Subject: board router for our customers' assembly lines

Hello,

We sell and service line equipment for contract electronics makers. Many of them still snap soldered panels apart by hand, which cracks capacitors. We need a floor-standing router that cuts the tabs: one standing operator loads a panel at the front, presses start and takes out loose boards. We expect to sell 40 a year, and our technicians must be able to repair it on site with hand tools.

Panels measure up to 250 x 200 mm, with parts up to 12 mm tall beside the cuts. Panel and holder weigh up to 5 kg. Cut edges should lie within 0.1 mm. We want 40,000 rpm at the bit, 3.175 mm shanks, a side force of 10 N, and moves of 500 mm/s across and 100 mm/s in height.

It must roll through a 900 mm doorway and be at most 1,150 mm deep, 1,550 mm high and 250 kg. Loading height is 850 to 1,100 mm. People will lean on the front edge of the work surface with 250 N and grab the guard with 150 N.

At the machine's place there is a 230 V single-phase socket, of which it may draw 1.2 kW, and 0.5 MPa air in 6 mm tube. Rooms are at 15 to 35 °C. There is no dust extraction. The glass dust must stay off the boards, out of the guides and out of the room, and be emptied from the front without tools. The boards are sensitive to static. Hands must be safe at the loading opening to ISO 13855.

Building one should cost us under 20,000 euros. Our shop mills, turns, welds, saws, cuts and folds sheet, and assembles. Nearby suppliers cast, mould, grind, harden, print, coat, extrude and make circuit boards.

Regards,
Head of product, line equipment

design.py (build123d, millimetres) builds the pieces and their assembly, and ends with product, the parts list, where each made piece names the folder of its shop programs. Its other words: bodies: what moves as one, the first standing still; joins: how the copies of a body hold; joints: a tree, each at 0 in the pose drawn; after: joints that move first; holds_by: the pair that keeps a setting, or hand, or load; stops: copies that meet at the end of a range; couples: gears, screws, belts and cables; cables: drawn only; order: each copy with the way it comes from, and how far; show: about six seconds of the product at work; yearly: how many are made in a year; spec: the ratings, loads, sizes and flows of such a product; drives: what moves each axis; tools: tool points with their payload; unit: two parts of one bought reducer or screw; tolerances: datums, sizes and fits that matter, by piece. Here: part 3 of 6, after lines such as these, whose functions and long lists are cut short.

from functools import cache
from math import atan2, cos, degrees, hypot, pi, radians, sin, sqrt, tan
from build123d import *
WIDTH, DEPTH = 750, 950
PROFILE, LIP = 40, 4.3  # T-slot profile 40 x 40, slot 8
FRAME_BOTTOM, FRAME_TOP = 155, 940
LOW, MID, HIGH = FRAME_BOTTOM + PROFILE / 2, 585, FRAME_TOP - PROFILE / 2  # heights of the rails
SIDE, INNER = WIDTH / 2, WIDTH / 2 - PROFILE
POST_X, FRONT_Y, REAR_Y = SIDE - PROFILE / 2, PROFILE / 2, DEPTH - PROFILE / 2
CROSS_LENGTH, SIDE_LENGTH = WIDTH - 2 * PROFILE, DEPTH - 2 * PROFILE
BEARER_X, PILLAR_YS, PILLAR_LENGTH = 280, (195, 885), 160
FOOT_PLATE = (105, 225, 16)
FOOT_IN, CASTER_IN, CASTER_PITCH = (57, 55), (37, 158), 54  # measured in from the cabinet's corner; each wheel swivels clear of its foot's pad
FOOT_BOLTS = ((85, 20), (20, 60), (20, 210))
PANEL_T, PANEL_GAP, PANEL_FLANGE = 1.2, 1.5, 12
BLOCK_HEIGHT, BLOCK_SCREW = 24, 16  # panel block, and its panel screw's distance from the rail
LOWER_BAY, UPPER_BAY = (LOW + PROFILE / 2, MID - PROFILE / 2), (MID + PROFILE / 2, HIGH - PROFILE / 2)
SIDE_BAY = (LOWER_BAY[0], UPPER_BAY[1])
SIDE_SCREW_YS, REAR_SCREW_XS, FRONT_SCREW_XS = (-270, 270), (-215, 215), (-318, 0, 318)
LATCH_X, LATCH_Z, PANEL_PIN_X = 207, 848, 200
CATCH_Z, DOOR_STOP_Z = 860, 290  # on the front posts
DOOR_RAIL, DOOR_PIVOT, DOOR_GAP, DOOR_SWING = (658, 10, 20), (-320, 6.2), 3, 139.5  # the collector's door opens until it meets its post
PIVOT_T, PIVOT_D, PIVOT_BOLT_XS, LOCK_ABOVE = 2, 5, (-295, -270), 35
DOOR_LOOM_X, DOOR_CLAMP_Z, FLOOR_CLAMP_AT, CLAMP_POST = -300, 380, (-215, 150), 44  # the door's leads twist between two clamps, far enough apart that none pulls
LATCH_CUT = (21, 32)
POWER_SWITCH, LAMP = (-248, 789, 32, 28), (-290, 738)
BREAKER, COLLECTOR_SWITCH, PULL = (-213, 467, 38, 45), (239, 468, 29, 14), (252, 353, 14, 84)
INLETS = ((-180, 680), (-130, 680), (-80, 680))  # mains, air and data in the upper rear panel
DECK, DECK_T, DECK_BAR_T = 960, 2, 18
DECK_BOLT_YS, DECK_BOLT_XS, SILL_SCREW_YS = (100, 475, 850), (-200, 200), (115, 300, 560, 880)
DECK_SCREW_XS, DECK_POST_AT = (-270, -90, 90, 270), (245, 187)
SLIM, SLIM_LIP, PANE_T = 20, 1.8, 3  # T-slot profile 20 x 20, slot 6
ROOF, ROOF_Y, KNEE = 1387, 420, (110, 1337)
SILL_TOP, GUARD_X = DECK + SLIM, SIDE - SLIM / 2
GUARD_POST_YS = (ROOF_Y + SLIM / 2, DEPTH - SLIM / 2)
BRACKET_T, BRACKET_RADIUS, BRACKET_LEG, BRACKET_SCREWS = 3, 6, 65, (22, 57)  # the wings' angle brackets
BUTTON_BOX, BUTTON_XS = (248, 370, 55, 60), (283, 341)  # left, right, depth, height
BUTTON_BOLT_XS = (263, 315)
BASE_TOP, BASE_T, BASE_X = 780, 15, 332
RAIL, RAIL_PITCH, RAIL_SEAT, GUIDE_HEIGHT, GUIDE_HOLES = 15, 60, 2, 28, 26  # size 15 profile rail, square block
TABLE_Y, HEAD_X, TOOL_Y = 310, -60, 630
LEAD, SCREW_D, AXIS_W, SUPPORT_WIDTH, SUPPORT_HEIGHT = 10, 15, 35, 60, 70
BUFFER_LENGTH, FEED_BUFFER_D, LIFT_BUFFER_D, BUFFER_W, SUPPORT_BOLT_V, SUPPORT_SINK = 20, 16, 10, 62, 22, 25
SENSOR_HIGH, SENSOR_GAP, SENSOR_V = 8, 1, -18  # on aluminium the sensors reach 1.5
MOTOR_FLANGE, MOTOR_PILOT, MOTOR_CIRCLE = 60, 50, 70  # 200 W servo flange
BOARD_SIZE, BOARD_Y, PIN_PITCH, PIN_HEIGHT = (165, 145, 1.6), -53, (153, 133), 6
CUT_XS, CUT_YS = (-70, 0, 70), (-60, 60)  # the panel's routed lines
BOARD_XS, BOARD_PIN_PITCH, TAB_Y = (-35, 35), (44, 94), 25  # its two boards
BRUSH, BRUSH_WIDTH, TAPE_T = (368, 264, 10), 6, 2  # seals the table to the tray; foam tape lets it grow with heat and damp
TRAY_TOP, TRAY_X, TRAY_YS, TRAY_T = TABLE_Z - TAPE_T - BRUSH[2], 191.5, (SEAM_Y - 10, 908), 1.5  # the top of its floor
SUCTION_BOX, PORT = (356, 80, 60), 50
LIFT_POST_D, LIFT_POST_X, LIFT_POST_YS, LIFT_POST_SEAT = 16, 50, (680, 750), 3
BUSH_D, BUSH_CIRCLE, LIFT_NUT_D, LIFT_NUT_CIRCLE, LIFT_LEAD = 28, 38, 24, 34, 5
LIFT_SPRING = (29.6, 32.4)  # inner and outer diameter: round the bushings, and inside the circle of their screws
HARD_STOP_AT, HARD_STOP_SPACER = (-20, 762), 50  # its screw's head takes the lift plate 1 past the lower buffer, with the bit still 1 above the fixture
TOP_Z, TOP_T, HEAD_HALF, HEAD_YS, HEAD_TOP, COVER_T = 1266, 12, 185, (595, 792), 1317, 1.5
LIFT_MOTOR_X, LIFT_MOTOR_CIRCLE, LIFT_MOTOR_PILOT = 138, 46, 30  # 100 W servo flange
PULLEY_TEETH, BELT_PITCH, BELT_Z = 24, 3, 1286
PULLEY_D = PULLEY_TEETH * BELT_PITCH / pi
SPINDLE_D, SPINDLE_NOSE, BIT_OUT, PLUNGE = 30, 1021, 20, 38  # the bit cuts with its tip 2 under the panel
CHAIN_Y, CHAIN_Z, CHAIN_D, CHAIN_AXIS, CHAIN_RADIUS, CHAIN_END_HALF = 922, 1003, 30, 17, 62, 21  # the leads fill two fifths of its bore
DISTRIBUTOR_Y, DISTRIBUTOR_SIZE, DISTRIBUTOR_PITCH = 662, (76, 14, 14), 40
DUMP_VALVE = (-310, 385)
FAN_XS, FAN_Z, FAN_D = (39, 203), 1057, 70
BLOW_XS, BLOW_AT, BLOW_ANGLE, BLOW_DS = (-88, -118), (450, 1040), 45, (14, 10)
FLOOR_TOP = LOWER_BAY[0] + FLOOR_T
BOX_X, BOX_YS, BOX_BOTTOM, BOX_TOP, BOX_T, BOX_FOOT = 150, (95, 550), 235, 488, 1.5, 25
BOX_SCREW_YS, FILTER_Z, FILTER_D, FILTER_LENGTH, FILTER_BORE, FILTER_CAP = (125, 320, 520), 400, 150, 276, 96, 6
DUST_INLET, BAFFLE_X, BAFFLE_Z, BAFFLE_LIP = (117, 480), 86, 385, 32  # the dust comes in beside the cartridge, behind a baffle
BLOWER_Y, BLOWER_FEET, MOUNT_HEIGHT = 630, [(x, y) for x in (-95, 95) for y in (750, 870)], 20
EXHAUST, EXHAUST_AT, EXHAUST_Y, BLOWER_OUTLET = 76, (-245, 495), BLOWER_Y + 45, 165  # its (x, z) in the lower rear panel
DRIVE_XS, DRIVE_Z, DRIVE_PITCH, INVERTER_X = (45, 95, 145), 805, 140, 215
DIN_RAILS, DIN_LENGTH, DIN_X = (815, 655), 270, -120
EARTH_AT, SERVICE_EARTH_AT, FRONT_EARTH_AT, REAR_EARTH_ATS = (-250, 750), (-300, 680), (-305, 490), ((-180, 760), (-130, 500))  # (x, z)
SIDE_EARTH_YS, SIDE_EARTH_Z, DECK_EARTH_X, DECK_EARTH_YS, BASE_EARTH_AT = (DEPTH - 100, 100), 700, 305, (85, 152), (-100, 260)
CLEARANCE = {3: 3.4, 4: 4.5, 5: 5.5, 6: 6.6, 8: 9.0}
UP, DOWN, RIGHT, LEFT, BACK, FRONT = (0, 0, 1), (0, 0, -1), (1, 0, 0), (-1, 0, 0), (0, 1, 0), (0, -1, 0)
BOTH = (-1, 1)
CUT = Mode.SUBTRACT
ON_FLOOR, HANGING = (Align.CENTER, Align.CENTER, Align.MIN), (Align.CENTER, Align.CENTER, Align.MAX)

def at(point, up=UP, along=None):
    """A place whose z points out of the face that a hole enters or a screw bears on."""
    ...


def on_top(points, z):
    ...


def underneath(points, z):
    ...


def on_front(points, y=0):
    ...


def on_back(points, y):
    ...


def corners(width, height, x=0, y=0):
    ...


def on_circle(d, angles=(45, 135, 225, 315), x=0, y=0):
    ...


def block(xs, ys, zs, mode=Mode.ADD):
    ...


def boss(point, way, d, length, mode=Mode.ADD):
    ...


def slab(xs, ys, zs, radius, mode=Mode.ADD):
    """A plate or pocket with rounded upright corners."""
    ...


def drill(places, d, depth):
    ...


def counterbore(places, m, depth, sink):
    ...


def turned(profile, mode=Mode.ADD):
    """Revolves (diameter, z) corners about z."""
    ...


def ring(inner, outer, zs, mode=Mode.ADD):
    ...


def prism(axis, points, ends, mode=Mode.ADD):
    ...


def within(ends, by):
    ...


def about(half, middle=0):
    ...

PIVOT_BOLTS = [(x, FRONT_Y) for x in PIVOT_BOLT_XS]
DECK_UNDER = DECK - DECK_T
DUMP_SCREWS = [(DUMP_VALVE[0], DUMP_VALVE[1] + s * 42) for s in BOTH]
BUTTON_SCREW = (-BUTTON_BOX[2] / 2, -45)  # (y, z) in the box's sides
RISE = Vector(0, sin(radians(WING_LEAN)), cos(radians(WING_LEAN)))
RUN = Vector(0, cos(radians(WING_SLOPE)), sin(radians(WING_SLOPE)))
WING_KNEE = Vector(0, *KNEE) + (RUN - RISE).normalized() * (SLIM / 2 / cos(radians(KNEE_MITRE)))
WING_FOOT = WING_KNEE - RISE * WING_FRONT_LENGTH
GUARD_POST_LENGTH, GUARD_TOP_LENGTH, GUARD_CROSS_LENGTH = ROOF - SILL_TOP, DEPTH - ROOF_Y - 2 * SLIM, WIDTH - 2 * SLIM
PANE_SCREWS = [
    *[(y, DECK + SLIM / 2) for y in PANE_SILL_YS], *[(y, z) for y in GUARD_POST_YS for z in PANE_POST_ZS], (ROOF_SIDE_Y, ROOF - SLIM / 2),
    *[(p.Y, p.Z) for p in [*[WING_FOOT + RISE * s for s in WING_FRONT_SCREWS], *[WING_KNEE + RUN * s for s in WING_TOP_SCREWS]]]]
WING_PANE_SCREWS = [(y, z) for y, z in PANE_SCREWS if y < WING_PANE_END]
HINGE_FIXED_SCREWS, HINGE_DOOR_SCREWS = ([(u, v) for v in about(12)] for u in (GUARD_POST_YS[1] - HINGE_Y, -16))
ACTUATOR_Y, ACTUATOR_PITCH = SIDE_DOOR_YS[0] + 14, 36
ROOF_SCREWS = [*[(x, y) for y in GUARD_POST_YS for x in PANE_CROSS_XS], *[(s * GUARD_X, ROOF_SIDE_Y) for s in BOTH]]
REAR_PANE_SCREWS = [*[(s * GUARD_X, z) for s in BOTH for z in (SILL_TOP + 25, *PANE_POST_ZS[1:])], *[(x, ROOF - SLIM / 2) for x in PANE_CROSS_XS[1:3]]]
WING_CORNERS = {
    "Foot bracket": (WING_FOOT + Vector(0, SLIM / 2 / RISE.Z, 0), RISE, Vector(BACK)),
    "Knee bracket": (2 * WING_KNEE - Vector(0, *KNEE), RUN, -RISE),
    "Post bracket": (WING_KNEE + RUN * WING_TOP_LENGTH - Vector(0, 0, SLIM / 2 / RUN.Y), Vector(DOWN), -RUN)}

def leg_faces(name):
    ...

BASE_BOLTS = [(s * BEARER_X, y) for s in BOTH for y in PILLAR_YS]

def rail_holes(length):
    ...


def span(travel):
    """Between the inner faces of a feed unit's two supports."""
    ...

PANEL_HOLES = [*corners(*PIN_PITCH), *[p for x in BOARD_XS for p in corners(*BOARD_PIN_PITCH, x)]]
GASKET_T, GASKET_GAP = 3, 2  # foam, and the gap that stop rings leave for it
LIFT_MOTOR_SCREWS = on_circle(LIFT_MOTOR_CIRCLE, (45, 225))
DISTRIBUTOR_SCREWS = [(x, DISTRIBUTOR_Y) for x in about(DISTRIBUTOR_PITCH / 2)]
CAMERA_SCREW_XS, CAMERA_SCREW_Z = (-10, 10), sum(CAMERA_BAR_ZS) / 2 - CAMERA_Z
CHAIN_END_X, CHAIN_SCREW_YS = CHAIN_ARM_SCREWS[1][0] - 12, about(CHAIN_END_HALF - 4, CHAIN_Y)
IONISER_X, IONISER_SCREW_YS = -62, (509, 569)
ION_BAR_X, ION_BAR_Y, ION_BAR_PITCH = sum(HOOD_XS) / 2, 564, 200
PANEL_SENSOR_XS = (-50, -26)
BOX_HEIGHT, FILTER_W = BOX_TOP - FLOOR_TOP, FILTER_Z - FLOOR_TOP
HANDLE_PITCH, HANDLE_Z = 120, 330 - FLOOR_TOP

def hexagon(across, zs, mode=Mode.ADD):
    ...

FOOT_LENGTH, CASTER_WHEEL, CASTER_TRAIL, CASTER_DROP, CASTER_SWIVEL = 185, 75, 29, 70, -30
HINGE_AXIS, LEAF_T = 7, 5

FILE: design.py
@cache
def make_hinge_leaf():
    with BuildPart() as leaf:
        block((-24, -5), about(20), (PANE_T, PANE_T + LEAF_T))
        block((-5, 0), about(9.9), (HINGE_AXIS - 3, PANE_T + LEAF_T))
        boss((0, -9.9, HINGE_AXIS), BACK, 7.6, 19.8)
        boss((0, -10, HINGE_AXIS), BACK, 4.05, 20, CUT)
        drill(on_top(HINGE_DOOR_SCREWS, PANE_T + LEAF_T), 4, LEAF_T)
    return leaf.part


ACTUATOR_T, INTERLOCK_SCREWS = 8, ((0, -38), (0, 38))


@cache
def make_interlock():
    """The post's face is z = 0; its magnet faces +x."""
    with BuildPart() as switch:
        block(about(9.5), about(44), (0, BRACKET_T))
        block((-9.5, SLIM / 2 - ACTUATOR_T), about(28), (BRACKET_T, 26))
        drill(on_top(INTERLOCK_SCREWS, BRACKET_T), CLEARANCE[4], BRACKET_T)
    return switch.part


@cache
def make_actuator():
    with BuildPart() as actuator:
        slab(about(10), about(25), (-ACTUATOR_T, 0), 2)
        drill(on_top([(0, k * ACTUATOR_PITCH / 2) for k in (-1, 0, 1)], 0), 4, ACTUATOR_T)
    return actuator.part


@cache
def make_catch():
    """Stands on a post (z = 0) like a panel block; its pole plates face -y."""
    with BuildPart() as catch:
        block(about(14), (PANEL_FLANGE + 1, 30), (0, BLOCK_HEIGHT))
        block(about(14), (PANEL_T + 1, PANEL_FLANGE + 1), (8, BLOCK_HEIGHT))
        for z in (10, BLOCK_HEIGHT - 4):
            block(about(12), (PANEL_T, PANEL_T + 1), (z, z + 2))
        drill([Pos(0, PROFILE / 2, BLOCK_HEIGHT)], CLEARANCE[6], BLOCK_HEIGHT)
    return catch.part


# ---------------------------------------------------------------- bought: panel devices; the panel's face is z = 0
def snap_in(width, height, depth, t, rim=2, high=3):
    """A bezel and a body for a cut-out, with a spring barb on either side."""
    slab(about(width / 2 + rim), about(height / 2 + rim), (0, high), 1.5)
    block(about(width / 2 - 0.1), about(height / 2 - 0.1), (-depth, 0))
    for s in BOTH:
        x = width / 2
        block((s * (x - 2.2), s * x), about(4.5), (-t - 12, -t), CUT)
        prism("Y", [(s * (x - 1), -t - 12), (s * (x - 0.1), -t - 12), (s * (x - 0.1), -t - 5), (s * (x + 0.5), -t - 1), (s * (x + 0.5), -t - 0.05), (s * (x - 1), -t - 0.05)], about(4))


LATCH_DEPTH, TONGUE_T, LATCH_SQUARE = 16, 3, 6


@cache
def make_latch():
    with BuildPart() as latch:
        snap_in(*LATCH_CUT, LATCH_DEPTH - 0.2, PANEL_T)
        slab(about(7), about(12), (-4, 3), 2, CUT)
        drill([Pos()], 10.1, LATCH_DEPTH)
    return latch.part


@cache
def make_latch_spindle(shank_d, head_d, low, high, wing=0):
    end = 0.2 - LATCH_DEPTH - TONGUE_T
    with BuildPart() as spindle:
        turned([(0, -LATCH_DEPTH), (shank_d, -LATCH_DEPTH), (shank_d, low), (head_d, low), (head_d, high), (0, high)])
        block(about(LATCH_SQUARE / 2), about(LATCH_SQUARE / 2), (end, -LATCH_DEPTH))
        if wing:
            block(about(2), about(head_d / 2 - 0.5), (high - 1, high + wing))  # turned by hand
        else:
            block(about(1), about(head_d / 2 - 2), (high - 4, high), CUT)  # for the key
        drill([at((0, 0, end), DOWN)], 4, 9)
    return spindle.part


def tongue_blank(reach):
    """Swings 4 deep into the slot of a profile that lies reach away."""
    slab(about(10), (-10, reach + 4), (0, TONGUE_T), 6)
    block(about(LATCH_SQUARE / 2 + 0.1), about(LATCH_SQUARE / 2 + 0.1), (0, TONGUE_T), CUT)


@cache
def make_latch_tongue():
    with BuildPart() as tongue:
        tongue_blank(UPPER_BAY[1] - LATCH_Z)
    return tongue.part


@cache
def make_lock_tongue():
    with BuildPart() as tongue:
        tongue_blank(INNER - PULL[0])
    return tongue.part


@cache
def make_power_switch():
    with BuildPart() as switch:
        snap_in(*POWER_SWITCH[2:], 42, PANEL_T)
        slab(about(15), about(13), (2, 3), 1, CUT)
        boss((0, 0, 2), UP, 20, 3)
        slab(about(3), about(11), (5, 14), 2)
    return switch.part


@cache
def make_breaker():
    with BuildPart() as breaker:
        snap_in(*BREAKER[2:], 62, PANEL_T)
        block((-13, 17), (-16, 12), (-6, 3), CUT)
        block(about(21), (18, 24), (3, 12))
        prism("X", [(-2, -6), (8, -6), (10, 9), (6, 9)], (-4, 10))
    return breaker.part


@cache
def make_collector_switch():
    with BuildPart() as switch:
        snap_in(*COLLECTOR_SWITCH[2:], 24, PANEL_T)
        slab((-13, -1), about(6), (3, 5), 1)
    return switch.part


@cache
def make_collector_switch_lens():
    with BuildPart() as lens:
        slab((1, 13), about(6), (3, 6), 1)
    return lens.part


@cache
def make_pull():
    with BuildPart() as pull:
        snap_in(*PULL[2:], LATCH_DEPTH - 0.2, PANEL_T)
        slab(about(3.5), (-38, 26), (-11, 3), 2, CUT)
        drill([Pos(0, LOCK_ABOVE, 3)], 9.1, LATCH_DEPTH + 3)
    return pull.part


@cache
def make_display(width, height, depth, t):
    with BuildPart() as display:
        snap_in(width, height, depth, t)
        block(about(width / 2 - 2), (3 - height / 4, height / 2 - 2), (2, 3), CUT)
        with Locations(*[(k * width / 4, -height / 2 + 3.5, 3) for k in (-1, 0, 1)]):
            Box(4, 3, 1, align=ON_FLOOR)
    return display.part


@cache
def make_pressure_switch():
    with BuildPart() as switch:
        snap_in(21, 18, 18, COVER_T)
        slab(about(12.5), about(14), (0, 14), 2)
        block(about(8), (0, 9), (13, 14), CUT)
    return switch.part


@cache
def make_screen(width, height):
    with BuildPart() as screen:
        block(about(width / 2 - 2), (3 - height / 4, height / 2 - 2), (2, 3))
    return screen.part


@cache
def make_push_button(m, d, high):
    with BuildPart() as button:
        turned([(0, -40), (m - 3, -40), (m - 3, -14), (m, -14), (m, 0), (d, 0), (d, high - 1), (d - 2, high), (0, high)])
    return button.part


@cache
def make_button_cap(d, low, high):
    with BuildPart() as cap:
        turned([(0, low), (d, low), (d, high - 1.5), (d - 3, high), (0, high)])
    return cap.part


@cache
def make_stop_mushroom():
    with BuildPart() as mushroom:
        turned([(0, 14), (28, 14), (30, 25), (40, 28), (40, 33), (34, 36), (0, 37)])
    return mushroom.part


@cache
def make_stop_legend():
    with BuildPart() as legend:
        ring(22.3, 54, (0, 0.5))
    return legend.part


@cache
def make_bulkhead(m, bore):
    """A mains or data connector, or an air fitting."""
    with BuildPart() as fitting:
        turned([(0, -12), (m, -12), (m, 4), (m + 2, 5), (m + 2, 16), (m - 2, 20), (0, 20)])
        hexagon(m + 4, (0, 4))
        drill([Pos(0, 0, 20)], bore, 16)
    return fitting.part


@cache
def make_flow_valve():
    with BuildPart() as valve:
        turned([(0, -12), (12, -12), (12, 0), (17, 0), (17, 4), (14, 4), (14, 20), (0, 20)])
        boss((0, 0, 12), BACK, 7, 20)
        boss((0, 0, 12), RIGHT, 11, 19)
    return valve.part


@cache
def make_silencer():
    with BuildPart() as silencer:
        turned([(0, -12), (12, -12), (12, 0), (19, 0), (19, 5), (15, 5), (15, 22), (11, 26), (0, 26)])
    return silencer.part


# Ends and screws along the wing's front bar, from the deck to the knee, and along its top bar, from there to the roof
CURTAINS = {"Light curtain": ((-12, 348), (40, 300)), "Top curtain": ((6, 300), (40, 260))}


@cache
def make_light_curtain(ends, screws):
    with BuildPart() as stick:
        block(ends, about(7), (0, 12))
        block(within(ends, 4), about(3), (11, 12), CUT)
        counterbore(on_top([(x, 0) for x in screws], 12), 4, 12, 12 - BRACKET_T)
    return stick.part


# ---------------------------------------------------------------- bought: guides and drives
RAIL_SIDE = [(7.5, 0), (7.5, 6), (5.5, 8), (5.5, 10), (7.5, 12), (7.5, 14), (6.5, 15)]
RAIL_SINK, GUIDE_LENGTH = 5.3, 61.4


@cache
def make_rail(length):
    with BuildPart() as rail:
        prism("X", [*RAIL_SIDE, *[(-y, z) for y, z in RAIL_SIDE[::-1]]], about(length / 2))
        holes = on_top([(x, 0) for x in rail_holes(length)], RAIL)
        drill(holes, CLEARANCE[4], RAIL)
        drill(holes, 7.5, RAIL_SINK)
    return rail.part


@cache
def make_guide_block():
    track = [(y + 0.05, z + 0.05 * (z == RAIL)) for y, z in RAIL_SIDE]
    with BuildPart() as guide:
        block(about(20), about(17), (4.3, GUIDE_HEIGHT))
        block(about(GUIDE_LENGTH / 2), about(16.5), (4.6, GUIDE_HEIGHT - 1.5))
        prism("X", [*track, *[(-y, z) for y, z in track[::-1]]], about(GUIDE_LENGTH / 2), CUT)
        drill(on_top(corners(GUIDE_HOLES, GUIDE_HOLES), GUIDE_HEIGHT), 4, 6)
    return guide.part


@cache
def make_ball_screw(travel):
    """Along z from the fixed support's inner face: journals of 12 and 10, M12 x 1 for the lock nut."""
    far = -span(travel) - 6
    with BuildPart() as screw:
        turned([(0, far - 13), (9, far - 13), (10, far - 12.5), (10, far - 9.05), (8, far - 9.05), (8, far - 8), (10, far - 8), (10, far), (SCREW_D, far),
                (SCREW_D, 22), (12, 22), (12, 48), (10, 48), (10, 65.5), (9, 66), (0, 66)])
    return screw.part


@cache
def make_ball_nut(d, screw_d, length, flange, circle, m, sink=0):
    """Its flange stands on z = 0."""
    with BuildPart() as nut:
        turned([(screw_d + 0.1, -length), (d - 1, -length), (d - 0.02, 0.5 - length), (d - 0.02, 0), (circle + 2 * m + 2, 0), (circle + 2 * m + 2, flange), (screw_d + 0.1, flange)])
        for s in BOTH:
            block(about(circle), (s * (0.41 * circle - 0.5), s * circle), (0, flange), CUT)
        bolts = on_top(on_circle(circle, (30, 150, 210, 330)), flange)
        drill(bolts, CLEARANCE[m], flange)
        if sink:
            drill(bolts, 2 * m - 0.5, sink)
    return nut.part


@cache
def make_inner_ring(bore):
    with BuildPart() as inner:
        ring(bore, bore + 5.1, (0, 8))
    return inner.part


@cache
def make_outer_ring(bore):
    """With its balls and seals."""
    d = bore + 16
    with BuildPart() as outer:
        turned([(bore + 5.2, 0.6), (d - 4.5, 0.6), (d - 4.5, 0), (d - 0.6, 0), (d, 0.3), (d, 7.7), (d - 0.6, 8), (d - 4.5, 8), (d - 4.5, 7.4), (bore + 5.2, 7.4)])
    return outer.part


@cache
def make_clip():
    with BuildPart() as clip:
        ring(8, 15.5, (0, 1))
        prism("Z", [(0, 0), (9, -6), (9, 6)], (0, 1), CUT)
    return clip.part


@cache
def make_coupling():
    with BuildPart() as coupling:
        turned([(10, 0), (30, 0), (30, 12), (26, 12), (26, 14), (30, 14), (30, 20), (26, 20), (26, 22), (30, 22), (30, 34), (14, 34), (14, 16), (10, 16)])
        for zs in ((0, 11), (23, 34)):
            block((0, 15), about(0.5), zs, CUT)
            drill([at((10.5, 15, sum(zs) / 2), BACK)], 6, 9)
    return coupling.part


SERVO_FLANGE_T, SERVO_LENGTH, LIFT_SERVO_LENGTH = 8, 62, 82


def servo_case(size, pilot, length, shaft):
    slab(about(size / 2), about(size / 2), (-SERVO_FLANGE_T, 0), size / 15)
    block(about(size / 2), about(size / 2), (-length, -SERVO_FLANGE_T))
    with Locations(*[(x, y, -SERVO_FLANGE_T) for x, y in corners(size, size)]):
        Box(size * 0.4, size * 0.4, length, align=HANGING, mode=CUT)
    turned([(0, 0), (pilot - 0.03, 0), (pilot - 0.03, 2.3), (pilot - 1, 2.8), (0, 2.8)])
    block(about(9), (size / 2, size / 2 + 12), (4 - length, 24 - length))  # power plug
    drill([Pos(0, 0, 3)], shaft + 0.1, length)
    drill([Pos(0, 0, -14)], size / 2 + 1, 32)


def servo_rotor(size, length, shaft, out):
    turned([(0, 3.2 - length), (shaft, 3.2 - length), (shaft, -45.8), (size / 2, -45.8), (size / 2, -14.2), (shaft, -14.2), (shaft, out - 0.5), (shaft - 1, out), (0, out)])


@cache
def make_servo():
    with BuildPart() as servo:
        servo_case(MOTOR_FLANGE, MOTOR_PILOT, SERVO_LENGTH, 14)
        drill(on_top(on_circle(MOTOR_CIRCLE), 0), CLEARANCE[5], SERVO_FLANGE_T)
    return servo.part


@cache
def make_servo_rotor():
    with BuildPart() as rotor:
        servo_rotor(MOTOR_FLANGE, SERVO_LENGTH, 14, 30)
    return rotor.part


@cache
def make_encoder(size, length):
    with BuildPart() as encoder:
        turned([(0, -length), (size - 4, -length), (size - 4, -length - 18), (size - 10, -length - 22), (0, -length - 22)])
        block(about(7), (0, size / 2 + 9), (-length - 17, -length - 3))  # plug
    return encoder.part


@cache
def make_lift_servo():
    with BuildPart() as servo:
        servo_case(40, LIFT_MOTOR_PILOT, LIFT_SERVO_LENGTH - 26, 8)
        drill(on_top(LIFT_MOTOR_SCREWS, 0), CLEARANCE[4], SERVO_FLANGE_T)
    return servo.part


@cache
def make_lift_brake():
    with BuildPart() as brake:
        slab(about(19.5), about(19.5), (-LIFT_SERVO_LENGTH, 26 - LIFT_SERVO_LENGTH), 8)
        block(about(6), (19, 29), (5 - LIFT_SERVO_LENGTH, 19 - LIFT_SERVO_LENGTH))  # plug
    return brake.part


@cache
def make_lift_rotor():
    with BuildPart() as rotor:
        servo_rotor(40, LIFT_SERVO_LENGTH - 26, 8, 25)
        block((3.5, 4), about(4), (5, 25), CUT)
    return rotor.part


@cache
def make_lift_screw():
    """The top plate's underside is z = 0: journal of 10, M10 x 1 for the lock nut, a flat for the pulley."""
    with BuildPart() as screw:
        turned([(0, -170), (11, -170), (12, -169.5), (12, -13), (10, -13), (10, 11), (8, 11), (8, 33.5), (7, 34), (0, 34)])
        block((3.5, 4), about(4), (24, 34), CUT)
    return screw.part


PULLEY_OUTSIDE, SET_SCREW_Z = PULLEY_D - 0.76, -10.5


@cache
def make_pulley():
    with BuildPart() as pulley:
        turned([(8, -14), (18, -14), (18, -6.5), (28, -6.5), (28, -5), (PULLEY_OUTSIDE, -5), (PULLEY_OUTSIDE, 5), (8, 5)])
        with Locations((0, 0, -5)), PolarLocations(PULLEY_OUTSIDE / 2 - 0.2, PULLEY_TEETH):
            Cylinder(0.9, 10, align=ON_FLOOR, mode=CUT)
        drill([at((9, 0, SET_SCREW_Z), RIGHT)], 3, 6)
    return pulley.part


@cache
def make_belt():
    with BuildPart() as belt:
        with BuildSketch():
            SlotCenterToCenter(LIFT_MOTOR_X, PULLEY_OUTSIDE + 2.6)
            SlotCenterToCenter(LIFT_MOTOR_X, PULLEY_OUTSIDE, mode=CUT)
        extrude(amount=4.5, both=True)
    return belt.part

@cache
def make_bushing():
    with BuildPart() as bushing:
        slab(about(18.5), about(18.5), (0, 6), 5)
        turned([(0, 0), (BUSH_D - 0.01, 0), (BUSH_D - 0.01, -63.5), (BUSH_D - 1, -64), (0, -64)])
        drill([Pos(0, 0, 6)], LIFT_POST_D, 70)
        drill(on_top(on_circle(BUSH_CIRCLE), 6), CLEARANCE[4], 6)
    return bushing.part


@cache
def make_lift_spring():
    """Stands on the carriage round a bushing and bears the lift. It is drawn as short as the lowered lift presses it, its coils as a wall."""
    with BuildPart() as spring:
        ring(*LIFT_SPRING, (0, HARD_STOP_SPACER + 4))
    return spring.part


@cache
def make_buffer(d):
    with BuildPart() as buffer:
        turned([(0, -8), (4, -8), (4, 0), (d, 0), (d, BUFFER_LENGTH - 2), (d - 2, BUFFER_LENGTH), (0, BUFFER_LENGTH)])
    return buffer.part


@cache
def make_brush():
    """Hangs from z = 0; its bristles are drawn as a wall"""
    width, length, height = BRUSH
    with BuildPart() as brush:
        for inset, zs in ((0, (-4, 0)), (1.5, (0.2 - height, -4))):
            block(about(width / 2 - inset), about(length / 2 - inset), zs)
            block(about(width / 2 - BRUSH_WIDTH + inset), about(length / 2 - BRUSH_WIDTH + inset), zs, CUT)
    return brush.part


@cache
def make_brush_tape():
    width, length, _ = BRUSH
    with BuildPart() as tape:
        block(about(width / 2), about(length / 2), (-TAPE_T, 0))
        block(about(width / 2 - BRUSH_WIDTH), about(length / 2 - BRUSH_WIDTH), (-TAPE_T, 0), CUT)
    return tape.part


@cache
def make_chain_end():
    with BuildPart() as end:
        block(about(10), about(CHAIN_END_HALF), (0, 2 * CHAIN_AXIS))
        boss((-10, 0, CHAIN_AXIS), RIGHT, CHAIN_D + 0.4, 20, CUT)
        drill(underneath([(0, y - CHAIN_Y) for y in CHAIN_SCREW_YS], 0), 3, 8)
    return end.part


@cache
def make_sensor():
    with BuildPart() as sensor:
        block((-4, 22), about(5), (0, 4))
        block((4, 22), about(5), (4, SENSOR_HIGH))
        drill([Pos(0, 0, 4)], CLEARANCE[3], 4)
    return sensor.part


SPINDLE_LENGTH, BIT_SHANK = 178, 3.175


@cache
def make_spindle():
    """The collet nut's face is z = 0."""
    with BuildPart() as spindle:
        turned([(10.1, 19), (22, 19), (SPINDLE_D - 2, 26), (SPINDLE_D - 0.02, 27), (SPINDLE_D - 0.02, SPINDLE_LENGTH - 22), (SPINDLE_D - 3, SPINDLE_LENGTH - 20), (SPINDLE_D - 3, SPINDLE_LENGTH - 14),
                (16, SPINDLE_LENGTH - 14), (16, SPINDLE_LENGTH), (0, SPINDLE_LENGTH), (0, 140.2), (10.1, 140.2), (10.1, 125.2), (15, 125.2), (15, 79.8), (10.1, 79.8)])
    return spindle.part


@cache
def make_spindle_shaft():
    with BuildPart() as shaft:
        turned([(7.6, 4), (10, 4), (10, 80), (14, 80), (14, 125), (10, 125), (10, 140), (0, 140), (0, 18), (5.6, 18)])  # M10 x 0.75 for the collet nut
        for s in BOTH:
            block((s * 4, s * 5), about(5), (12.5, 18.5), CUT)  # flats for an 8 mm spanner
    return shaft.part


@cache
def make_collet():
    with BuildPart() as collet:
        turned([(BIT_SHANK, 0), (5.5, 0), (7.8, 2), (7.8, 2.6), (5.8, 16.6), (BIT_SHANK, 16.6)])
        block(about(4), about(0.2), (0, 12), CUT)
        block(about(0.2), about(4), (0, 12), CUT)
    return collet.part


@cache
def make_collet_nut():
    with BuildPart() as nut:
        turned([(5.5, 0), (10, 0), (14, 3), (14, 11), (10, 11), (10, 2), (7.8, 2)])
        for s in BOTH:
            block((s * 6, s * 7), about(7), (4, 11), CUT)
    return nut.part


@cache
def make_bit():
    with BuildPart() as bit:
        turned([(0, 0.4 - BIT_OUT), (2, -BIT_OUT), (2, 10 - BIT_OUT), (BIT_SHANK, 12 - BIT_OUT), (BIT_SHANK, 18), (0, 18)])
        for s in BOTH:
            prism("Z", [(s * 0.3, 0), (s * 1.1, 0), (s * 0.6, s * 1.0)], (-BIT_OUT, 8 - BIT_OUT), CUT)
    return bit.part


@cache
def make_camera():
    with BuildPart() as camera:
        slab(about(14.5), about(14.5), (0, 42), 2)
        turned([(0, 0), (25, 0), (25, -6), (28, -6), (28, -40), (42, -42), (42, -54), (24, -54), (22, -46), (0, -46)])
        drill(on_front([(x, CAMERA_SCREW_Z) for x in CAMERA_SCREW_XS], -14.5), 3, 7)
    return camera.part


SHOW_TABS = ((CUT_XS[0], TAB_Y), (BOARD_XS[1], CUT_YS[0]))


@cache
def make_panel():
    """The work: two boards in a frame, held by tabs. Two close holes locate each board; the others clear their pins."""
    length, width, t = BOARD_SIZE
    tabs = [*[(x, y) for x in CUT_XS for y in about(TAB_Y)], *[(x, y) for x in BOARD_XS for y in CUT_YS]]
    with BuildPart() as panel:
        slab(about(length / 2), about(width / 2), (0, t), 3)
        with BuildSketch():
            with Locations(*[(x, 0) for x in CUT_XS]):
                SlotCenterToCenter(CUT_YS[1] - CUT_YS[0], 2.4, rotation=90)
            with Locations(*[(0, y) for y in CUT_YS]):
                SlotCenterToCenter(CUT_XS[-1] - CUT_XS[0], 2.4)
            with Locations(*[tab for tab in tabs if tab not in SHOW_TABS]):
                Rectangle(4, 4, mode=CUT)
        extrude(amount=t, mode=CUT)
        for k, hole in enumerate(PANEL_HOLES):
            drill(on_top([hole], t), 3 if k > 3 and k % 4 in (0, 3) else 3.4, t)
    return panel.part


@cache
def make_panel_parts():
    with BuildPart() as parts:
        block(about(18), about(1.5), (0, 0.3))
        block(about(1.5), about(40), (0, 0.3))
        block(about(9), about(9), (0, 2))
        for s in BOTH:
            block((s * 14, s * 22), about(14), (0, 5))
            block(about(15), (s * 30, s * 38), (0, 7))
            boss((s * 5, s * 20, 0), UP, 9, 9)
    return parts.part


# ---------------------------------------------------------------- bought: air; the stand's face is z = 0
@cache
def make_regulator():
    with BuildPart() as regulator:
        slab(about(23), about(19), (0, 44), 5)
        boss((0, 19, 24), BACK, 24, 14)
        boss((0, 19, 24), BACK, 8, 38)
        boss((0, 57, 24), BACK, 28, 6)
        for s in BOTH:
            boss((0, 0, 24), (s, 0, 0), 14, 31)
        drill(underneath([(x, 0) for x in about(10)], 0), 4, 10)
    return regulator.part


@cache
def make_regulator_bowl():
    with BuildPart() as bowl:
        boss((0, -19, 22), FRONT, 36, 27)
    return bowl.part


@cache
def make_gauge():
    with BuildPart() as gauge:
        turned([(0, 0), (30, 0), (30, 12), (26, 12), (26, 10), (5, 10), (5, 11.5), (0, 11.5)])
    return gauge.part


@cache
def make_manifold():
    with BuildPart() as manifold:
        block(about(50), about(8), (0, 30))
        boss((-66, 0, 20), RIGHT, 12, 132)
        for x in (-35, 0, 35):
            boss((x, 0, 30), UP, 12, 12)
        drill(underneath([(x, 0) for x in about(15)], 0), 4, 10)
    return manifold.part


@cache
def make_solenoid_valve():
    with BuildPart() as valve:
        block((-26, 8), about(12), (0, 28))
        boss((8, 0, 14), RIGHT, 22, 18)
        block((-26, -12), about(8), (28, 38))
        drill(underneath([(x, 0) for x in about(10)], 0), 4, 10)
    return valve.part


@cache
def make_cock():
    with BuildPart() as cock:
        turned([(0, -12), (12, -12), (12, 0), (18, 0), (18, 22), (6, 22), (6, 27), (0, 27)])
        boss((0, -20, 12), BACK, 12, 42)
        boss((0, 14, 12), BACK, 17, 9)
    return cock.part


@cache
def make_cock_handle():
    with BuildPart() as handle:
        boss((0, 0, 22), UP, 12, 7)
        slab((-28, 0), about(5), (24, 29), 3)
        boss((0, 0, 22), UP, 5.9, 5, CUT)
    return handle.part


@cache
def make_dump_valve():
    with BuildPart() as valve:
        block(about(12), about(48), (0, 3))
        block(about(24), (-35, 12), (0, 28))
        block(about(17), (12, 35), (0, 36))
        for y in (-24, -4):
            boss((0, y, 14), RIGHT, 12, 32)
        drill(on_top([(0, y - DUMP_VALVE[1]) for _, y in DUMP_SCREWS], 3), CLEARANCE[4], 3)
    return valve.part


@cache
def make_ioniser_fan():
    with BuildPart() as fan:
        turned([(0, 0), (FAN_D, 0), (FAN_D, 24), (FAN_D - 8, 30), (0, 30)])
        for d in (14, 26, 38):
            ring(d, d + 5, (28, 30), CUT)
        drill(underneath([(x, 0) for x in about(29)], 0), 3, 8)
    return fan.part


@cache
def make_ion_bar():
    with BuildPart() as bar:
        block(about(ION_BAR_PITCH / 2 + 12), about(8), (-12, 0))
        drill(underneath([(x, 0) for x in range(-40, 100, 40)], -12), 8, 4)
        drill(on_top([(x, 0) for x in about(ION_BAR_PITCH / 2)], 0), 3, 8)
    return bar.part


@cache
def make_ioniser_unit():
    with BuildPart() as unit:
        block(about(12), within(IONISER_SCREW_YS, -6), (0, 3))
        block(about(13), within(IONISER_SCREW_YS, 6), (0, 43))
        drill(on_top([(0, y) for y in IONISER_SCREW_YS], 3), CLEARANCE[4], 3)
    return unit.part


@cache
def make_distributor():
    length, width, high = DISTRIBUTOR_SIZE
    with BuildPart() as distributor:
        block(about(length / 2), about(width / 2, DISTRIBUTOR_Y), (0, high))
        drill(on_top(DISTRIBUTOR_SCREWS, high), CLEARANCE[3], high)
    return distributor.part


@cache
def make_pipe_elbow():
    """Pushes onto the ion pipe's end (z = 0)."""
    with BuildPart() as elbow:
        grip = BLOW_DS[0] - 0.08
        turned([(grip, -12), (18, -12), (18, 12), (0, 12), (0, 0), (grip, 0)])
        boss((0, 0, 6), RIGHT, 9, 12)
    return elbow.part


@cache
def make_nozzle(d):
    """Pushes onto a pipe's tip (z = 0), and blows along x."""
    with BuildPart() as nozzle:
        turned([(d - 0.08, 12), (d + 4, 12), (d + 4, -10), (0, -10), (0, 0), (d - 0.08, 0)])
        boss((0, 0, -5), RIGHT, 6, d / 2 + 10)
        boss((0, 0, -5), RIGHT, 2, d / 2 + 10, CUT)
        boss((0, 0, 0), DOWN, 4, 7, CUT)
    return nozzle.part


@cache
def make_blow_cock():
    """Pushes onto the blow pipe's end (z = 0)."""
    with BuildPart() as cock:
        grip = BLOW_DS[1] - 0.08
        turned([(grip, -12), (16, -12), (16, 18), (10, 18), (10, 26), (0, 26), (0, 0), (grip, 0)])
        boss((0, 0, 8), (0, 1, 1), 7, 23)
    return cock.part


@cache
def make_blow_lever():
    with BuildPart() as lever:
        slab((-40, 18), about(7), (0, 8), 4)
        boss((0, 0, 0), UP, 6.9, 5, CUT)
    return lever.part


@cache
def make_panel_sensor():
    with BuildPart() as sensor:
        slab(about(19), about(9), (-34, 0), 3)
        boss((8, 0, -34), DOWN, 14, 4)
        drill(on_top([(x - sum(PANEL_SENSOR_XS) / 2, 0) for x in PANEL_SENSOR_XS], 0), 3, 8)
    return sensor.part


# ---------------------------------------------------------------- bought: collector
HOSE_WALL, HOSE_SHORT, CUFF_LENGTH, BLOWER_INLET = 3, 9, 66, 30  # a hose ends short of its spigot's root
HOSE_START = Vector(*DUST_INLET, BOX_TOP + HOSE_SHORT)
HOSE_RUN = Vector(0, TOOL_Y, TRAY_TOP - TRAY_T - GASKET_GAP - SUCTION_BOX[2] - HOSE_SHORT) - HOSE_START
EXHAUST_START = Vector(25 - BLOWER_OUTLET, EXHAUST_Y, EXHAUST_AT[1])
EXHAUST_RUN = Vector(EXHAUST_AT[0], DEPTH - HOSE_SHORT, EXHAUST_AT[1]) - EXHAUST_START


def bent_hose(bore, corner_points, radius):
    """Starts along z and bends toward x. It is stretched over its spigots; its ribs aren't drawn"""
    with BuildLine(Plane.XZ) as way:
        FilletPolyline((0, 0), *corner_points, radius=radius)
    with BuildSketch() as wall:
        Circle(bore / 2 + HOSE_WALL)
        Circle(bore / 2 - 0.2, mode=CUT)
    sweep(wall.sketch, way.wire())


@cache
def make_hose():
    offset = hypot(HOSE_RUN.X, HOSE_RUN.Y)
    with BuildPart() as hose:
        bent_hose(PORT, [(0, 80), (offset, 215), (offset, HOSE_RUN.Z)], 85)
    return hose.part


@cache
def make_exhaust_hose():
    with BuildPart() as hose:
        bent_hose(EXHAUST, [(0, -EXHAUST_RUN.X), (EXHAUST_RUN.Y, -EXHAUST_RUN.X)], 75)
    return hose.part


@cache
def make_cuff():
    with BuildPart() as cuff:
        ring(PORT - 0.4, PORT + 2 * HOSE_WALL, (0, CUFF_LENGTH))
    return cuff.part


@cache
def make_band_clamp(bore):
    d = bore + 2 * HOSE_WALL
    with BuildPart() as clamp:
        ring(d - 0.6, d + 1, about(4.5))
        boss((d / 2 + 4, -9, 0), BACK, 8, 18)
    return clamp.part


@cache
def make_blower():
    """Its foot's underside is z = 0; it draws along y, and blows toward -x."""
    w, outlet_w, feet_ys = FILTER_W - MOUNT_HEIGHT, EXHAUST_AT[1] - FLOOR_TOP - MOUNT_HEIGHT, [y for _, y in BLOWER_FEET[:2]]
    with BuildPart() as blower:
        slab(about(110), within(feet_ys, -15), (0, 4), 8)
        block(about(45), within(feet_ys, 15), (4, w - 50))
        boss((0, BLOWER_Y + 90, w), BACK, 140, 170)
        for angle in range(0, 180, 30):
            with Locations(at((0, BLOWER_Y + 170, w), BACK, RIGHT) * Rot(0, 0, angle)):
                Box(156, 4, 120)
        boss((0, BLOWER_Y, w), BACK, 290, 90)
        boss((0, EXHAUST_Y, outlet_w), LEFT, EXHAUST, BLOWER_OUTLET)
        boss((0, BLOWER_Y, w), FRONT, PORT, BLOWER_INLET)
        block((60, 105), about(30, BLOWER_Y + 170), about(30, w))  # terminal box
        drill([at((0, BLOWER_Y - BLOWER_INLET, w), FRONT)], PORT - 4, 60)
        drill([at((0, BLOWER_Y + 8, w), FRONT)], 274, 74)
        drill([at((-BLOWER_OUTLET, EXHAUST_Y, outlet_w), LEFT)], EXHAUST - 8, BLOWER_OUTLET - 30)
        drill(on_top(BLOWER_FEET, 4), CLEARANCE[6], 4)
    return blower.part


@cache
def make_rubber_mount():
    with BuildPart() as mount:
        boss((0, 0, 0), UP, 25, MOUNT_HEIGHT)
        drill([Pos(0, 0, MOUNT_HEIGHT), at((0, 0, 0), DOWN)], 6, 9)
    return mount.part


@cache
def make_filter():
    with BuildPart() as cartridge:
        boss((0, 0, 0), UP, FILTER_D, FILTER_CAP)
        with BuildSketch(Plane.XY.offset(FILTER_CAP)):
            Polygon(*[on_circle(FILTER_D - (4 if k % 2 else 34), [k * 7.5])[0] for k in range(48)], align=None)
        extrude(amount=FILTER_LENGTH - 2 * FILTER_CAP)
        boss((0, 0, FILTER_LENGTH), DOWN, FILTER_D, FILTER_CAP)
        drill([at((0, 0, 0), DOWN)], FILTER_BORE, FILTER_LENGTH - FILTER_CAP)
        drill([Pos(0, 0, FILTER_LENGTH)], CLEARANCE[6], FILTER_CAP)
    return cartridge.part


@cache
def make_vacuum_switch():
    with BuildPart() as switch:
        slab(about(31), about(6), (0, 3), 3)
        boss((0, 0, 0), UP, 42, 24)
        boss((0, 0, 0), DOWN, 6, 8)
        drill(on_top([(x, 0) for x in about(26)], 3), CLEARANCE[3], 3)
    return switch.part


@cache
def make_handle():
    with BuildPart() as handle:
        for x in about(HANDLE_PITCH / 2):
            boss((x, 0, 0), UP, 12, 28)
        slab(about(HANDLE_PITCH / 2 + 8), about(7), (24, 34), 6)
        drill(underneath([(x, 0) for x in about(HANDLE_PITCH / 2)], 0), 5, 12)
    return handle.part


# ---------------------------------------------------------------- bought: electrics; the plate's face is z = 0
DIN_SIDE = [(12.5, 1), (12.5, 7.5), (17.5, 7.5), (17.5, 6.5), (13.5, 6.5), (13.5, 0)]
DRIVE_BODY = (126, 125)  # height, depth


@cache
def make_din_rail():
    with BuildPart() as rail:
        prism("X", [*DIN_SIDE, *[(-y, z) for y, z in DIN_SIDE[::-1]]], about(DIN_LENGTH / 2))
        drill(on_top([(x, 0) for x in about(DIN_LENGTH / 2 - 10)], 1), CLEARANCE[4], 1)
    return rail.part


@cache
def make_module(width, height, depth):
    """A device that clips onto the top-hat rail, with a row of terminals above and below."""
    poles = max(int(width // 9), 2)
    with BuildPart() as module:
        block(about(width / 2), about(height / 2), (7.5, 0.7 * depth))
        block(about(width / 2), about(height / 2 - 13), (7.5, depth))
        for s in BOTH:
            block(about(width / 2), (s * 16.5, s * 20.5), (7.5, 20), CUT)
            prism("X", [(s * 17.55, 20), (s * 17.55, 6.45), (s * 16.8, 6.45), (s * 16.8, 5.8), (s * 17.8, 3.5), (s * 19, 3.5), (s * 19, 20)], about(width / 2 - 2))
        drill(on_top([((k + 0.5) * width / poles - width / 2, y) for k in range(poles) for y in about(height / 2 - 6.5)], 0.7 * depth), 4, 4)
    return module.part


@cache
def make_drive(width):
    height, depth = DRIVE_BODY
    with BuildPart() as drive:
        block(about(width / 2), about(DRIVE_PITCH / 2 + 7), (0, 3))
        block(about(width / 2), about(height / 2), (0, depth))
        for z in range(10, 50, 8):
            block((width / 2 - 8, width / 2), about(height / 2), (z, z + 4), CUT)
        block(about(width / 2 - 5), (38, 54), (depth - 1, depth), CUT)
        for y in (-40, -8, 20):
            block(about(7), about(10, y), (depth, depth + 8))
        drill(on_top([(0, y) for y in about(DRIVE_PITCH / 2)], 3), CLEARANCE[4], 3)
    return drive.part


# ---------------------------------------------------------------- where every copy stands
PLACES, WHERE, BODIES, IN_SLOTS, PRESSED_IN = {}, {}, {"frame": []}, {}, {}


def place(piece, places, body="frame"):
    """Notes further copies of a piece, and gives their names."""
    known = PLACES.setdefault(piece, [])
    names = [f"{piece}-{len(known) + k + 1}" for k in range(len(places))]
    known += places
    WHERE.update(zip(names, places))
    BODIES.setdefault(body, []).extend(names)
    return names


def caps(m, length, places, body="frame"):
    return place(f"Cap screw M{m}x{length}", places, body)


def buttons(m, length, places, body="frame"):
    return place(f"Button screw M{m}x{length}", places, body)


def axis_of(copy):
    return Plane(WHERE[copy]).z_dir


def slot_nuts(size, m, bars, faces):
    """A nut under each place on a profile's face, in the slot of the nearest bar."""
    nuts = []
    for face in faces:
        def off(bar):
            p = (WHERE[bar].inverse() * face).position
            return hypot(p.X, p.Y)
        bar = min(bars, key=off)
        nuts += place(f"Slot nut {size} M{m}", [at(face.position, Plane(face).z_dir, axis_of(bar))])
        IN_SLOTS.setdefault(bar, []).append(nuts[-1])
    return nuts


def clinch_nuts(sheet, m, screws, grip, body="frame"):
    """A nut in the sheet for each screw, grip behind its head."""
    PRESSED_IN.setdefault(sheet[0], []).extend(place(f"Clinch nut M{m}", [WHERE[screw] * at((0, 0, -grip), DOWN) for screw in screws], body))


def clinch_studs(sheet, m, length, places):
    PRESSED_IN.setdefault(sheet[0], []).extend(place(f"Stud M{m}x{length}", places))


def lifted(places, by):
    return [p * Pos(0, 0, by) for p in places]


def inside(frame, places):
    return [frame * p for p in places]


def end_screws(bars, length, m, screw_length, lip, ends=(0, 1)):
    places = (at((0, 0, -lip), DOWN), Pos(0, 0, length + lip))
    return {bar: buttons(m, screw_length, [WHERE[bar] * places[k] for k in ends]) for bar in bars}


# frame
posts = place("Corner post", [Pos(s * POST_X, y, FRAME_BOTTOM) for y in (FRONT_Y, REAR_Y) for s in BOTH])
low_cross, mid_cross, high_cross = (place("Cross rail", [at((-INNER, y, z), RIGHT, BACK) for y in (FRONT_Y, REAR_Y)]) for z in (LOW, MID, HIGH))
low_sides, high_sides, low_bearers, mid_bearers = (
    place("Side rail", [at((s * x, PROFILE, z), BACK, UP) for s in BOTH]) for x, z in ((POST_X, LOW), (POST_X, HIGH), (BEARER_X, LOW), (BEARER_X, MID)))
pillars = place("Pillar", on_top(BASE_BOLTS, UPPER_BAY[0]))
cross_rails, side_rails = low_cross + mid_cross + high_cross, low_sides + high_sides + low_bearers + mid_bearers
RAILS = cross_rails + side_rails
END_SCREWS = {**end_screws(cross_rails, CROSS_LENGTH, 8, 20, LIP), **end_screws(side_rails, SIDE_LENGTH, 8, 20, LIP), **end_screws(pillars, PILLAR_LENGTH, 8, 20, LIP, [0])}

FEET = []
FOOT_Z = FRAME_BOTTOM - FOOT_PLATE[2]
for sx, sy in ((-1, -1), (1, -1), (-1, 1), (1, 1)):
    spot = lambda u, v: (sx * (SIDE - u), DEPTH / 2 + sy * (DEPTH / 2 - v))
    bolts = underneath([spot(*p) for p in FOOT_BOLTS], FRAME_BOTTOM)
    slot_nuts(PROFILE, 8, RAILS, bolts)
    FEET.append(dict(
        plate=place("Foot plate", [at((*spot(0, 0), FOOT_Z if sx == sy else FRAME_BOTTOM), (0, 0, sx * sy), (-sx, 0, 0))]),
        bolts=caps(8, 25, lifted(bolts, FOOT_PLATE[2])),
        foot=place("Levelling foot", on_top([spot(*FOOT_IN)], 0)),
        nut=place("Nut M16", underneath([spot(*FOOT_IN)], FOOT_Z)),
        caster=place("Caster", on_top([spot(*CASTER_IN)], FOOT_Z)) + place("Caster wheel", [Pos(*spot(*CASTER_IN), FOOT_Z) * Rot(0, 0, CASTER_SWIVEL) * at((0, CASTER_TRAIL, -CASTER_DROP), RIGHT)]),
        screws=caps(6, 16, underneath(corners(CASTER_PITCH, CASTER_PITCH, *spot(*CASTER_IN)), FOOT_Z - 3))))


def panel_blocks(blocks, bars=RAILS, piece="Panel block"):
    nuts = slot_nuts(PROFILE, 6, bars, [b * Pos(0, PROFILE / 2) for b in blocks])
    return dict(nuts=nuts, blocks=place(piece, blocks), bolts=caps(6, 35, [b * Pos(0, PROFILE / 2, BLOCK_HEIGHT) for b in blocks]))


def on_post(s, z):
    return at((s * INNER, 0, z), (-s, 0, 0), (0, 0, s))


def panel(piece, frame, bay, xs):
    """A panel with its blocks, their bolts, and its own screws."""
    blocks = [frame * at((x, 0, z), (0, 0, s), (s, 0, 0)) for x in xs for s, z in zip((1, -1), bay)]
    return dict(sheet=place(piece, [frame]), **panel_blocks(blocks), screws=buttons(4, 8, [b * on_front([(0, BLOCK_SCREW)])[0] for b in blocks]))


def earth_lug(face, body="frame"):
    """A toothed washer, and on it the wire's lug, which points along x."""
    return [place("Toothed washer", [face], body), place("Earth lug", lifted([face], 0.6), body)]


def earth_point(face, body="frame"):
    return [place("Earth stud", [face], body), *earth_lug(face * Pos(0, 0, 0.8), body), place("Nut M5", lifted([face], 2.2), body)]


def on_panel(spot, y, way):
    return at((spot[0], y, spot[1]), way, DOWN)


def quarter_turn(name, case, spindle, tongue, spot, turn, axis):
    """A latch's spindle in its case, with the tongue turned from upright."""
    back = LATCH_DEPTH + TONGUE_T
    return dict(unit=case + place(spindle, on_front([spot]), name), tongue=place(tongue, [on_front([spot], back)[0] * Rot(0, 0, turn)], name),
                washer=place("Washer M4", on_back([spot], back), name), screw=buttons(4, 8, on_back([spot], back + 0.8), name), axis=axis)


REAR = Pos(0, DEPTH) * Rot(0, 0, 180)
side_panels = [panel("Side panel", Pos(s * SIDE, DEPTH / 2) * Rot(0, 0, s * 90), SIDE_BAY, SIDE_SCREW_YS) for s in BOTH]
side_earths = [earth_point(at((s * (SIDE - PANEL_T), y, SIDE_EARTH_Z), (-s, 0, 0), DOWN)) for s, y in zip(BOTH, SIDE_EARTH_YS)]
upper_rear, lower_rear = panel("Upper rear panel", REAR, UPPER_BAY, REAR_SCREW_XS), panel("Lower rear panel", REAR, LOWER_BAY, REAR_SCREW_XS)
rear_earths = [earth_point(on_panel(spot, DEPTH - PANEL_T, FRONT)) for spot in REAR_EARTH_ATS]
PANELS = [*side_panels, upper_rear, lower_rear]
inlets = [place(name, [spot])[0] for name, spot in zip(("Mains inlet", "Air inlet", "Data socket"), on_back(INLETS, DEPTH))]
inlet_rings = place("Fixing ring M20", on_front(INLETS, DEPTH - PANEL_T))
exhaust_spigot = place("Exhaust spigot", on_front([EXHAUST_AT], DEPTH - PANEL_T))

# the collector's door
DOOR, DOOR_ZS = "collector door", within(LOWER_BAY, BLOCK_SCREW)
collector_front, front_earth = place("Collector front", [Pos()], DOOR), earth_point(on_panel(FRONT_EARTH_AT, PANEL_T, BACK), DOOR)
door_clamp = [place(piece, [on_panel((DOOR_LOOM_X, DOOR_CLAMP_Z), PANEL_T, BACK)], DOOR) for piece in ("Weld stud", "Loom clamp")]
door_rails = place("Door rail", [Pos(0, 0, DOOR_ZS[0]), at((0, 0, DOOR_ZS[1]), DOWN, LEFT)], DOOR)
door_screws = buttons(4, 10, on_front([(x, z) for x in FRONT_SCREW_XS for z in DOOR_ZS]), DOOR)
breaker, pull = place("Breaker", on_front([BREAKER[:2]]), DOOR), place("Pull", on_front([PULL[:2]]), DOOR)
collector_switch = place("Collector switch", on_front([COLLECTOR_SWITCH[:2]]), DOOR) + place("Collector switch lens", on_front([COLLECTOR_SWITCH[:2]]), DOOR)
lock = quarter_turn("lock", pull, "Lock spindle", "Lock tongue", (PULL[0], PULL[1] + LOCK_ABOVE), -90, BACK)
on_rails = lambda points: on_top(points, LOWER_BAY[0]) + underneath(points, LOWER_BAY[1])
pivot_plates, pivot_pins = place("Pivot plate", [Pos(0, 0, LOWER_BAY[0]), Pos(0, 0, LOWER_BAY[1] - PIVOT_T)]), place("Pivot pin", on_rails([DOOR_PIVOT]))
thrust_washer = place("Thrust washer", on_top([DOOR_PIVOT], LOWER_BAY[0] + PIVOT_T))
slot_nuts(PROFILE, 6, RAILS, on_rails(PIVOT_BOLTS))
pivot_bolts, door_stop = buttons(6, 12, lifted(on_rails(PIVOT_BOLTS), PIVOT_T)), panel_blocks([on_post(1, DOOR_STOP_Z)], posts)

# service panel
service_panel, service_earth = place("Service panel", [Pos()]), earth_point(on_panel(SERVICE_EARTH_AT, PANEL_T, BACK))
catches = panel_blocks([on_post(s, CATCH_Z) for s in BOTH], posts, "Magnetic catch")
LATCHES = {name: quarter_turn(name, place("Latch", on_front([(s * LATCH_X, LATCH_Z)])), "Latch spindle", "Latch tongue", (s * LATCH_X, LATCH_Z), 0, (0, -s, 0))
           for s, name in zip(BOTH, ("left latch", "right latch"))}
PINS = on_top([(s * PANEL_PIN_X, FRONT_Y) for s in BOTH], UPPER_BAY[0])
slot_nuts(PROFILE, 8, RAILS, PINS)
panel_pins = caps(8, 10, PINS)
power_switch = place("Power switch", on_front([POWER_SWITCH[:2]]))
lamp, lamp_ring = place("Lamp", on_front([LAMP])) + place("Lamp lens", on_front([LAMP])), place("Fixing ring M16", on_back([LAMP], PANEL_T))

# deck and button box
deck_bars = place("Deck side bar", [Pos(s * POST_X, 0, FRAME_TOP) for s in BOTH]) + place("Deck cross bar", [Pos(0, y, FRAME_TOP) for y in (FRONT_Y, REAR_Y)])
DECK_BOLTS = on_top([(s * POST_X, y) for s in BOTH for y in DECK_BOLT_YS] + [(x, y) for x in DECK_BOLT_XS for y in (FRONT_Y, REAR_Y)], FRAME_TOP)
slot_nuts(PROFILE, 6, RAILS, DECK_BOLTS)
deck_bolts = caps(6, 20, lifted(DECK_BOLTS, DECK_BAR_T - 7))
ON_DECK = Pos(0, 0, DECK)
front_deck, left_deck, right_deck = (place(name, [ON_DECK]) for name in ("Front deck", "Left deck", "Right deck"))
deck_earths = [earth_point(at((s * DECK_EARTH_X, DECK_EARTH_YS[k], DECK_UNDER), DOWN, (-s, 0, 0))) for s, k in ((-1, 0), (-1, 1), (1, 1))]
DECK_POSTS = [(s * DECK_POST_AT[0], DECK_POST_AT[1]) for s in BOTH]
deck_posts, deck_post_bolts = place("Deck post", on_top(DECK_POSTS, BASE_TOP)), caps(6, 25, underneath(DECK_POSTS, BASE_TOP - BASE_T))
deck_screws = buttons(4, 10, on_top([(x, FRONT_Y) for x in DECK_SCREW_XS] + [(s * DECK_SCREW_XS[-1], REAR_Y) for s in BOTH], DECK)) + buttons(6, 12, on_top(DECK_POSTS, DECK))

button_box, button_bracket = place("Button box", [ON_DECK]), place("Button bracket", [ON_DECK])
BRACKET_BOLTS = on_front([(x, HIGH) for x in BUTTON_BOLT_XS])
slot_nuts(PROFILE, 6, RAILS, BRACKET_BOLTS)
bracket_bolts = buttons(6, 12, lifted(BRACKET_BOLTS, DECK_T))
box_screws = buttons(4, 6, [ON_DECK * at((x, *BUTTON_SCREW), (s, 0, 0)) for s, x in zip(BOTH, BUTTON_BOX)])
clinch_nuts(button_bracket, 4, box_screws, COVER_T + DECK_T)
START, STOP = on_top([(x, -BUTTON_BOX[2] / 2) for x in BUTTON_XS], DECK)
start_button = place("Start button", [START]) + place("Start cap", [START])
stop_legend, stop_button = place("Stop legend", [STOP]), place("Stop button", lifted([STOP], 0.5)) + place("Stop mushroom", lifted([STOP], 0.5))
button_rings = place("Fixing ring M22", underneath([(x, -BUTTON_BOX[2] / 2) for x in BUTTON_XS], DECK - COVER_T))

# guard
GUARD_SIDES = []
guard_cross = place("Guard cross bar", [at((SLIM - SIDE, y, ROOF - SLIM / 2), RIGHT, BACK) for y in GUARD_POST_YS])
END_SCREWS.update(end_screws(guard_cross, GUARD_CROSS_LENGTH, 5, 12, SLIM_LIP))
for s in BOTH:
    middle, face, inward = Vector(s * GUARD_X, 0, 0), Vector(s * (SIDE - SLIM), 0, 0), (-s, 0, 0)
    side = dict(
        sill=place("Guard sill", [at(middle + Vector(0, 0, DECK + SLIM / 2), BACK, UP)]),
        posts=place("Guard post", on_top([(s * GUARD_X, y) for y in GUARD_POST_YS], SILL_TOP)),
        top=place("Guard top bar", [at(middle + Vector(0, ROOF_Y + SLIM, ROOF - SLIM / 2), BACK, UP)]),
        wing=place("Wing front bar", [at(middle + WING_FOOT, RISE, (0, RISE.Z, -RISE.Y))]) + place("Wing top bar", [at(middle + WING_KNEE, RUN, (0, RUN.Z, -RUN.Y))]))
    bars = [bar for some in side.values() for bar in some]
    END_SCREWS.update({**end_screws(side["posts"], GUARD_POST_LENGTH, 5, 12, SLIM_LIP, [0]), **end_screws(side["top"], GUARD_TOP_LENGTH, 5, 12, SLIM_LIP)})
    curtains = [at(face + WING_FOOT, inward, RISE), at(face + WING_KNEE, inward, RUN)]
    brackets = [at(face + Vector(0, y, ROOF - SLIM), UP, inward) for y in GUARD_POST_YS]
    wing_faces = [Pos(middle + corner) * leg for name, (corner, *_) in WING_CORNERS.items() for leg in leg_faces(name)]
    wing_faces += [stick * Pos(x, 0) for stick, (_, screws) in zip(curtains, CURTAINS.values()) for x in screws]
    bracket_faces = [bracket * leg for bracket in brackets for leg in (at((18, 0, 0), DOWN), at((0, 0, -18), RIGHT))]
    pane, pane_spots = ("Side pane", PANE_SCREWS) if s > 0 else ("Wing pane", WING_PANE_SCREWS)
    pane_faces = [at((s * SIDE, y, z), (s, 0, 0)) for y, z in pane_spots]
    slot_nuts(SLIM, 4, bars + guard_cross, wing_faces + bracket_faces + pane_faces)
    GUARD_SIDES.append(side | dict(
        wing_brackets=[copy for name, (corner, *_) in WING_CORNERS.items() for copy in place(name, [Pos(middle + corner)])],
        curtain=[place(name, [stick])[0] for name, stick in zip(CURTAINS, curtains)], screws=buttons(4, 8, lifted(wing_faces, BRACKET_T)),
        sill_screws=buttons(5, 35, on_top([(s * GUARD_X, y) for y in SILL_SCREW_YS], SILL_TOP)),
        bracket=place("Corner bracket", brackets), bracket_screws=buttons(4, 8, lifted(bracket_faces, 3)), bars=bars,
        pane=place(pane, [at((s * SIDE - PANE_T * (s < 0), 0, 0), RIGHT, BACK)]), pane_screws=place("Flanged screw M4x8", lifted(pane_faces, PANE_T))))
PANE_FACES = on_top(ROOF_SCREWS, ROOF) + on_back(REAR_PANE_SCREWS, DEPTH)
slot_nuts(SLIM, 4, GUARD_SIDES[0]["bars"] + GUARD_SIDES[1]["bars"] + guard_cross, PANE_FACES)
roof_pane, rear_pane = place("Roof pane", [Pos(0, 0, ROOF)]), place("Rear pane", on_front([(0, 0)], DEPTH + PANE_T))
pane_screws = place("Flanged screw M4x8", lifted(PANE_FACES, PANE_T))
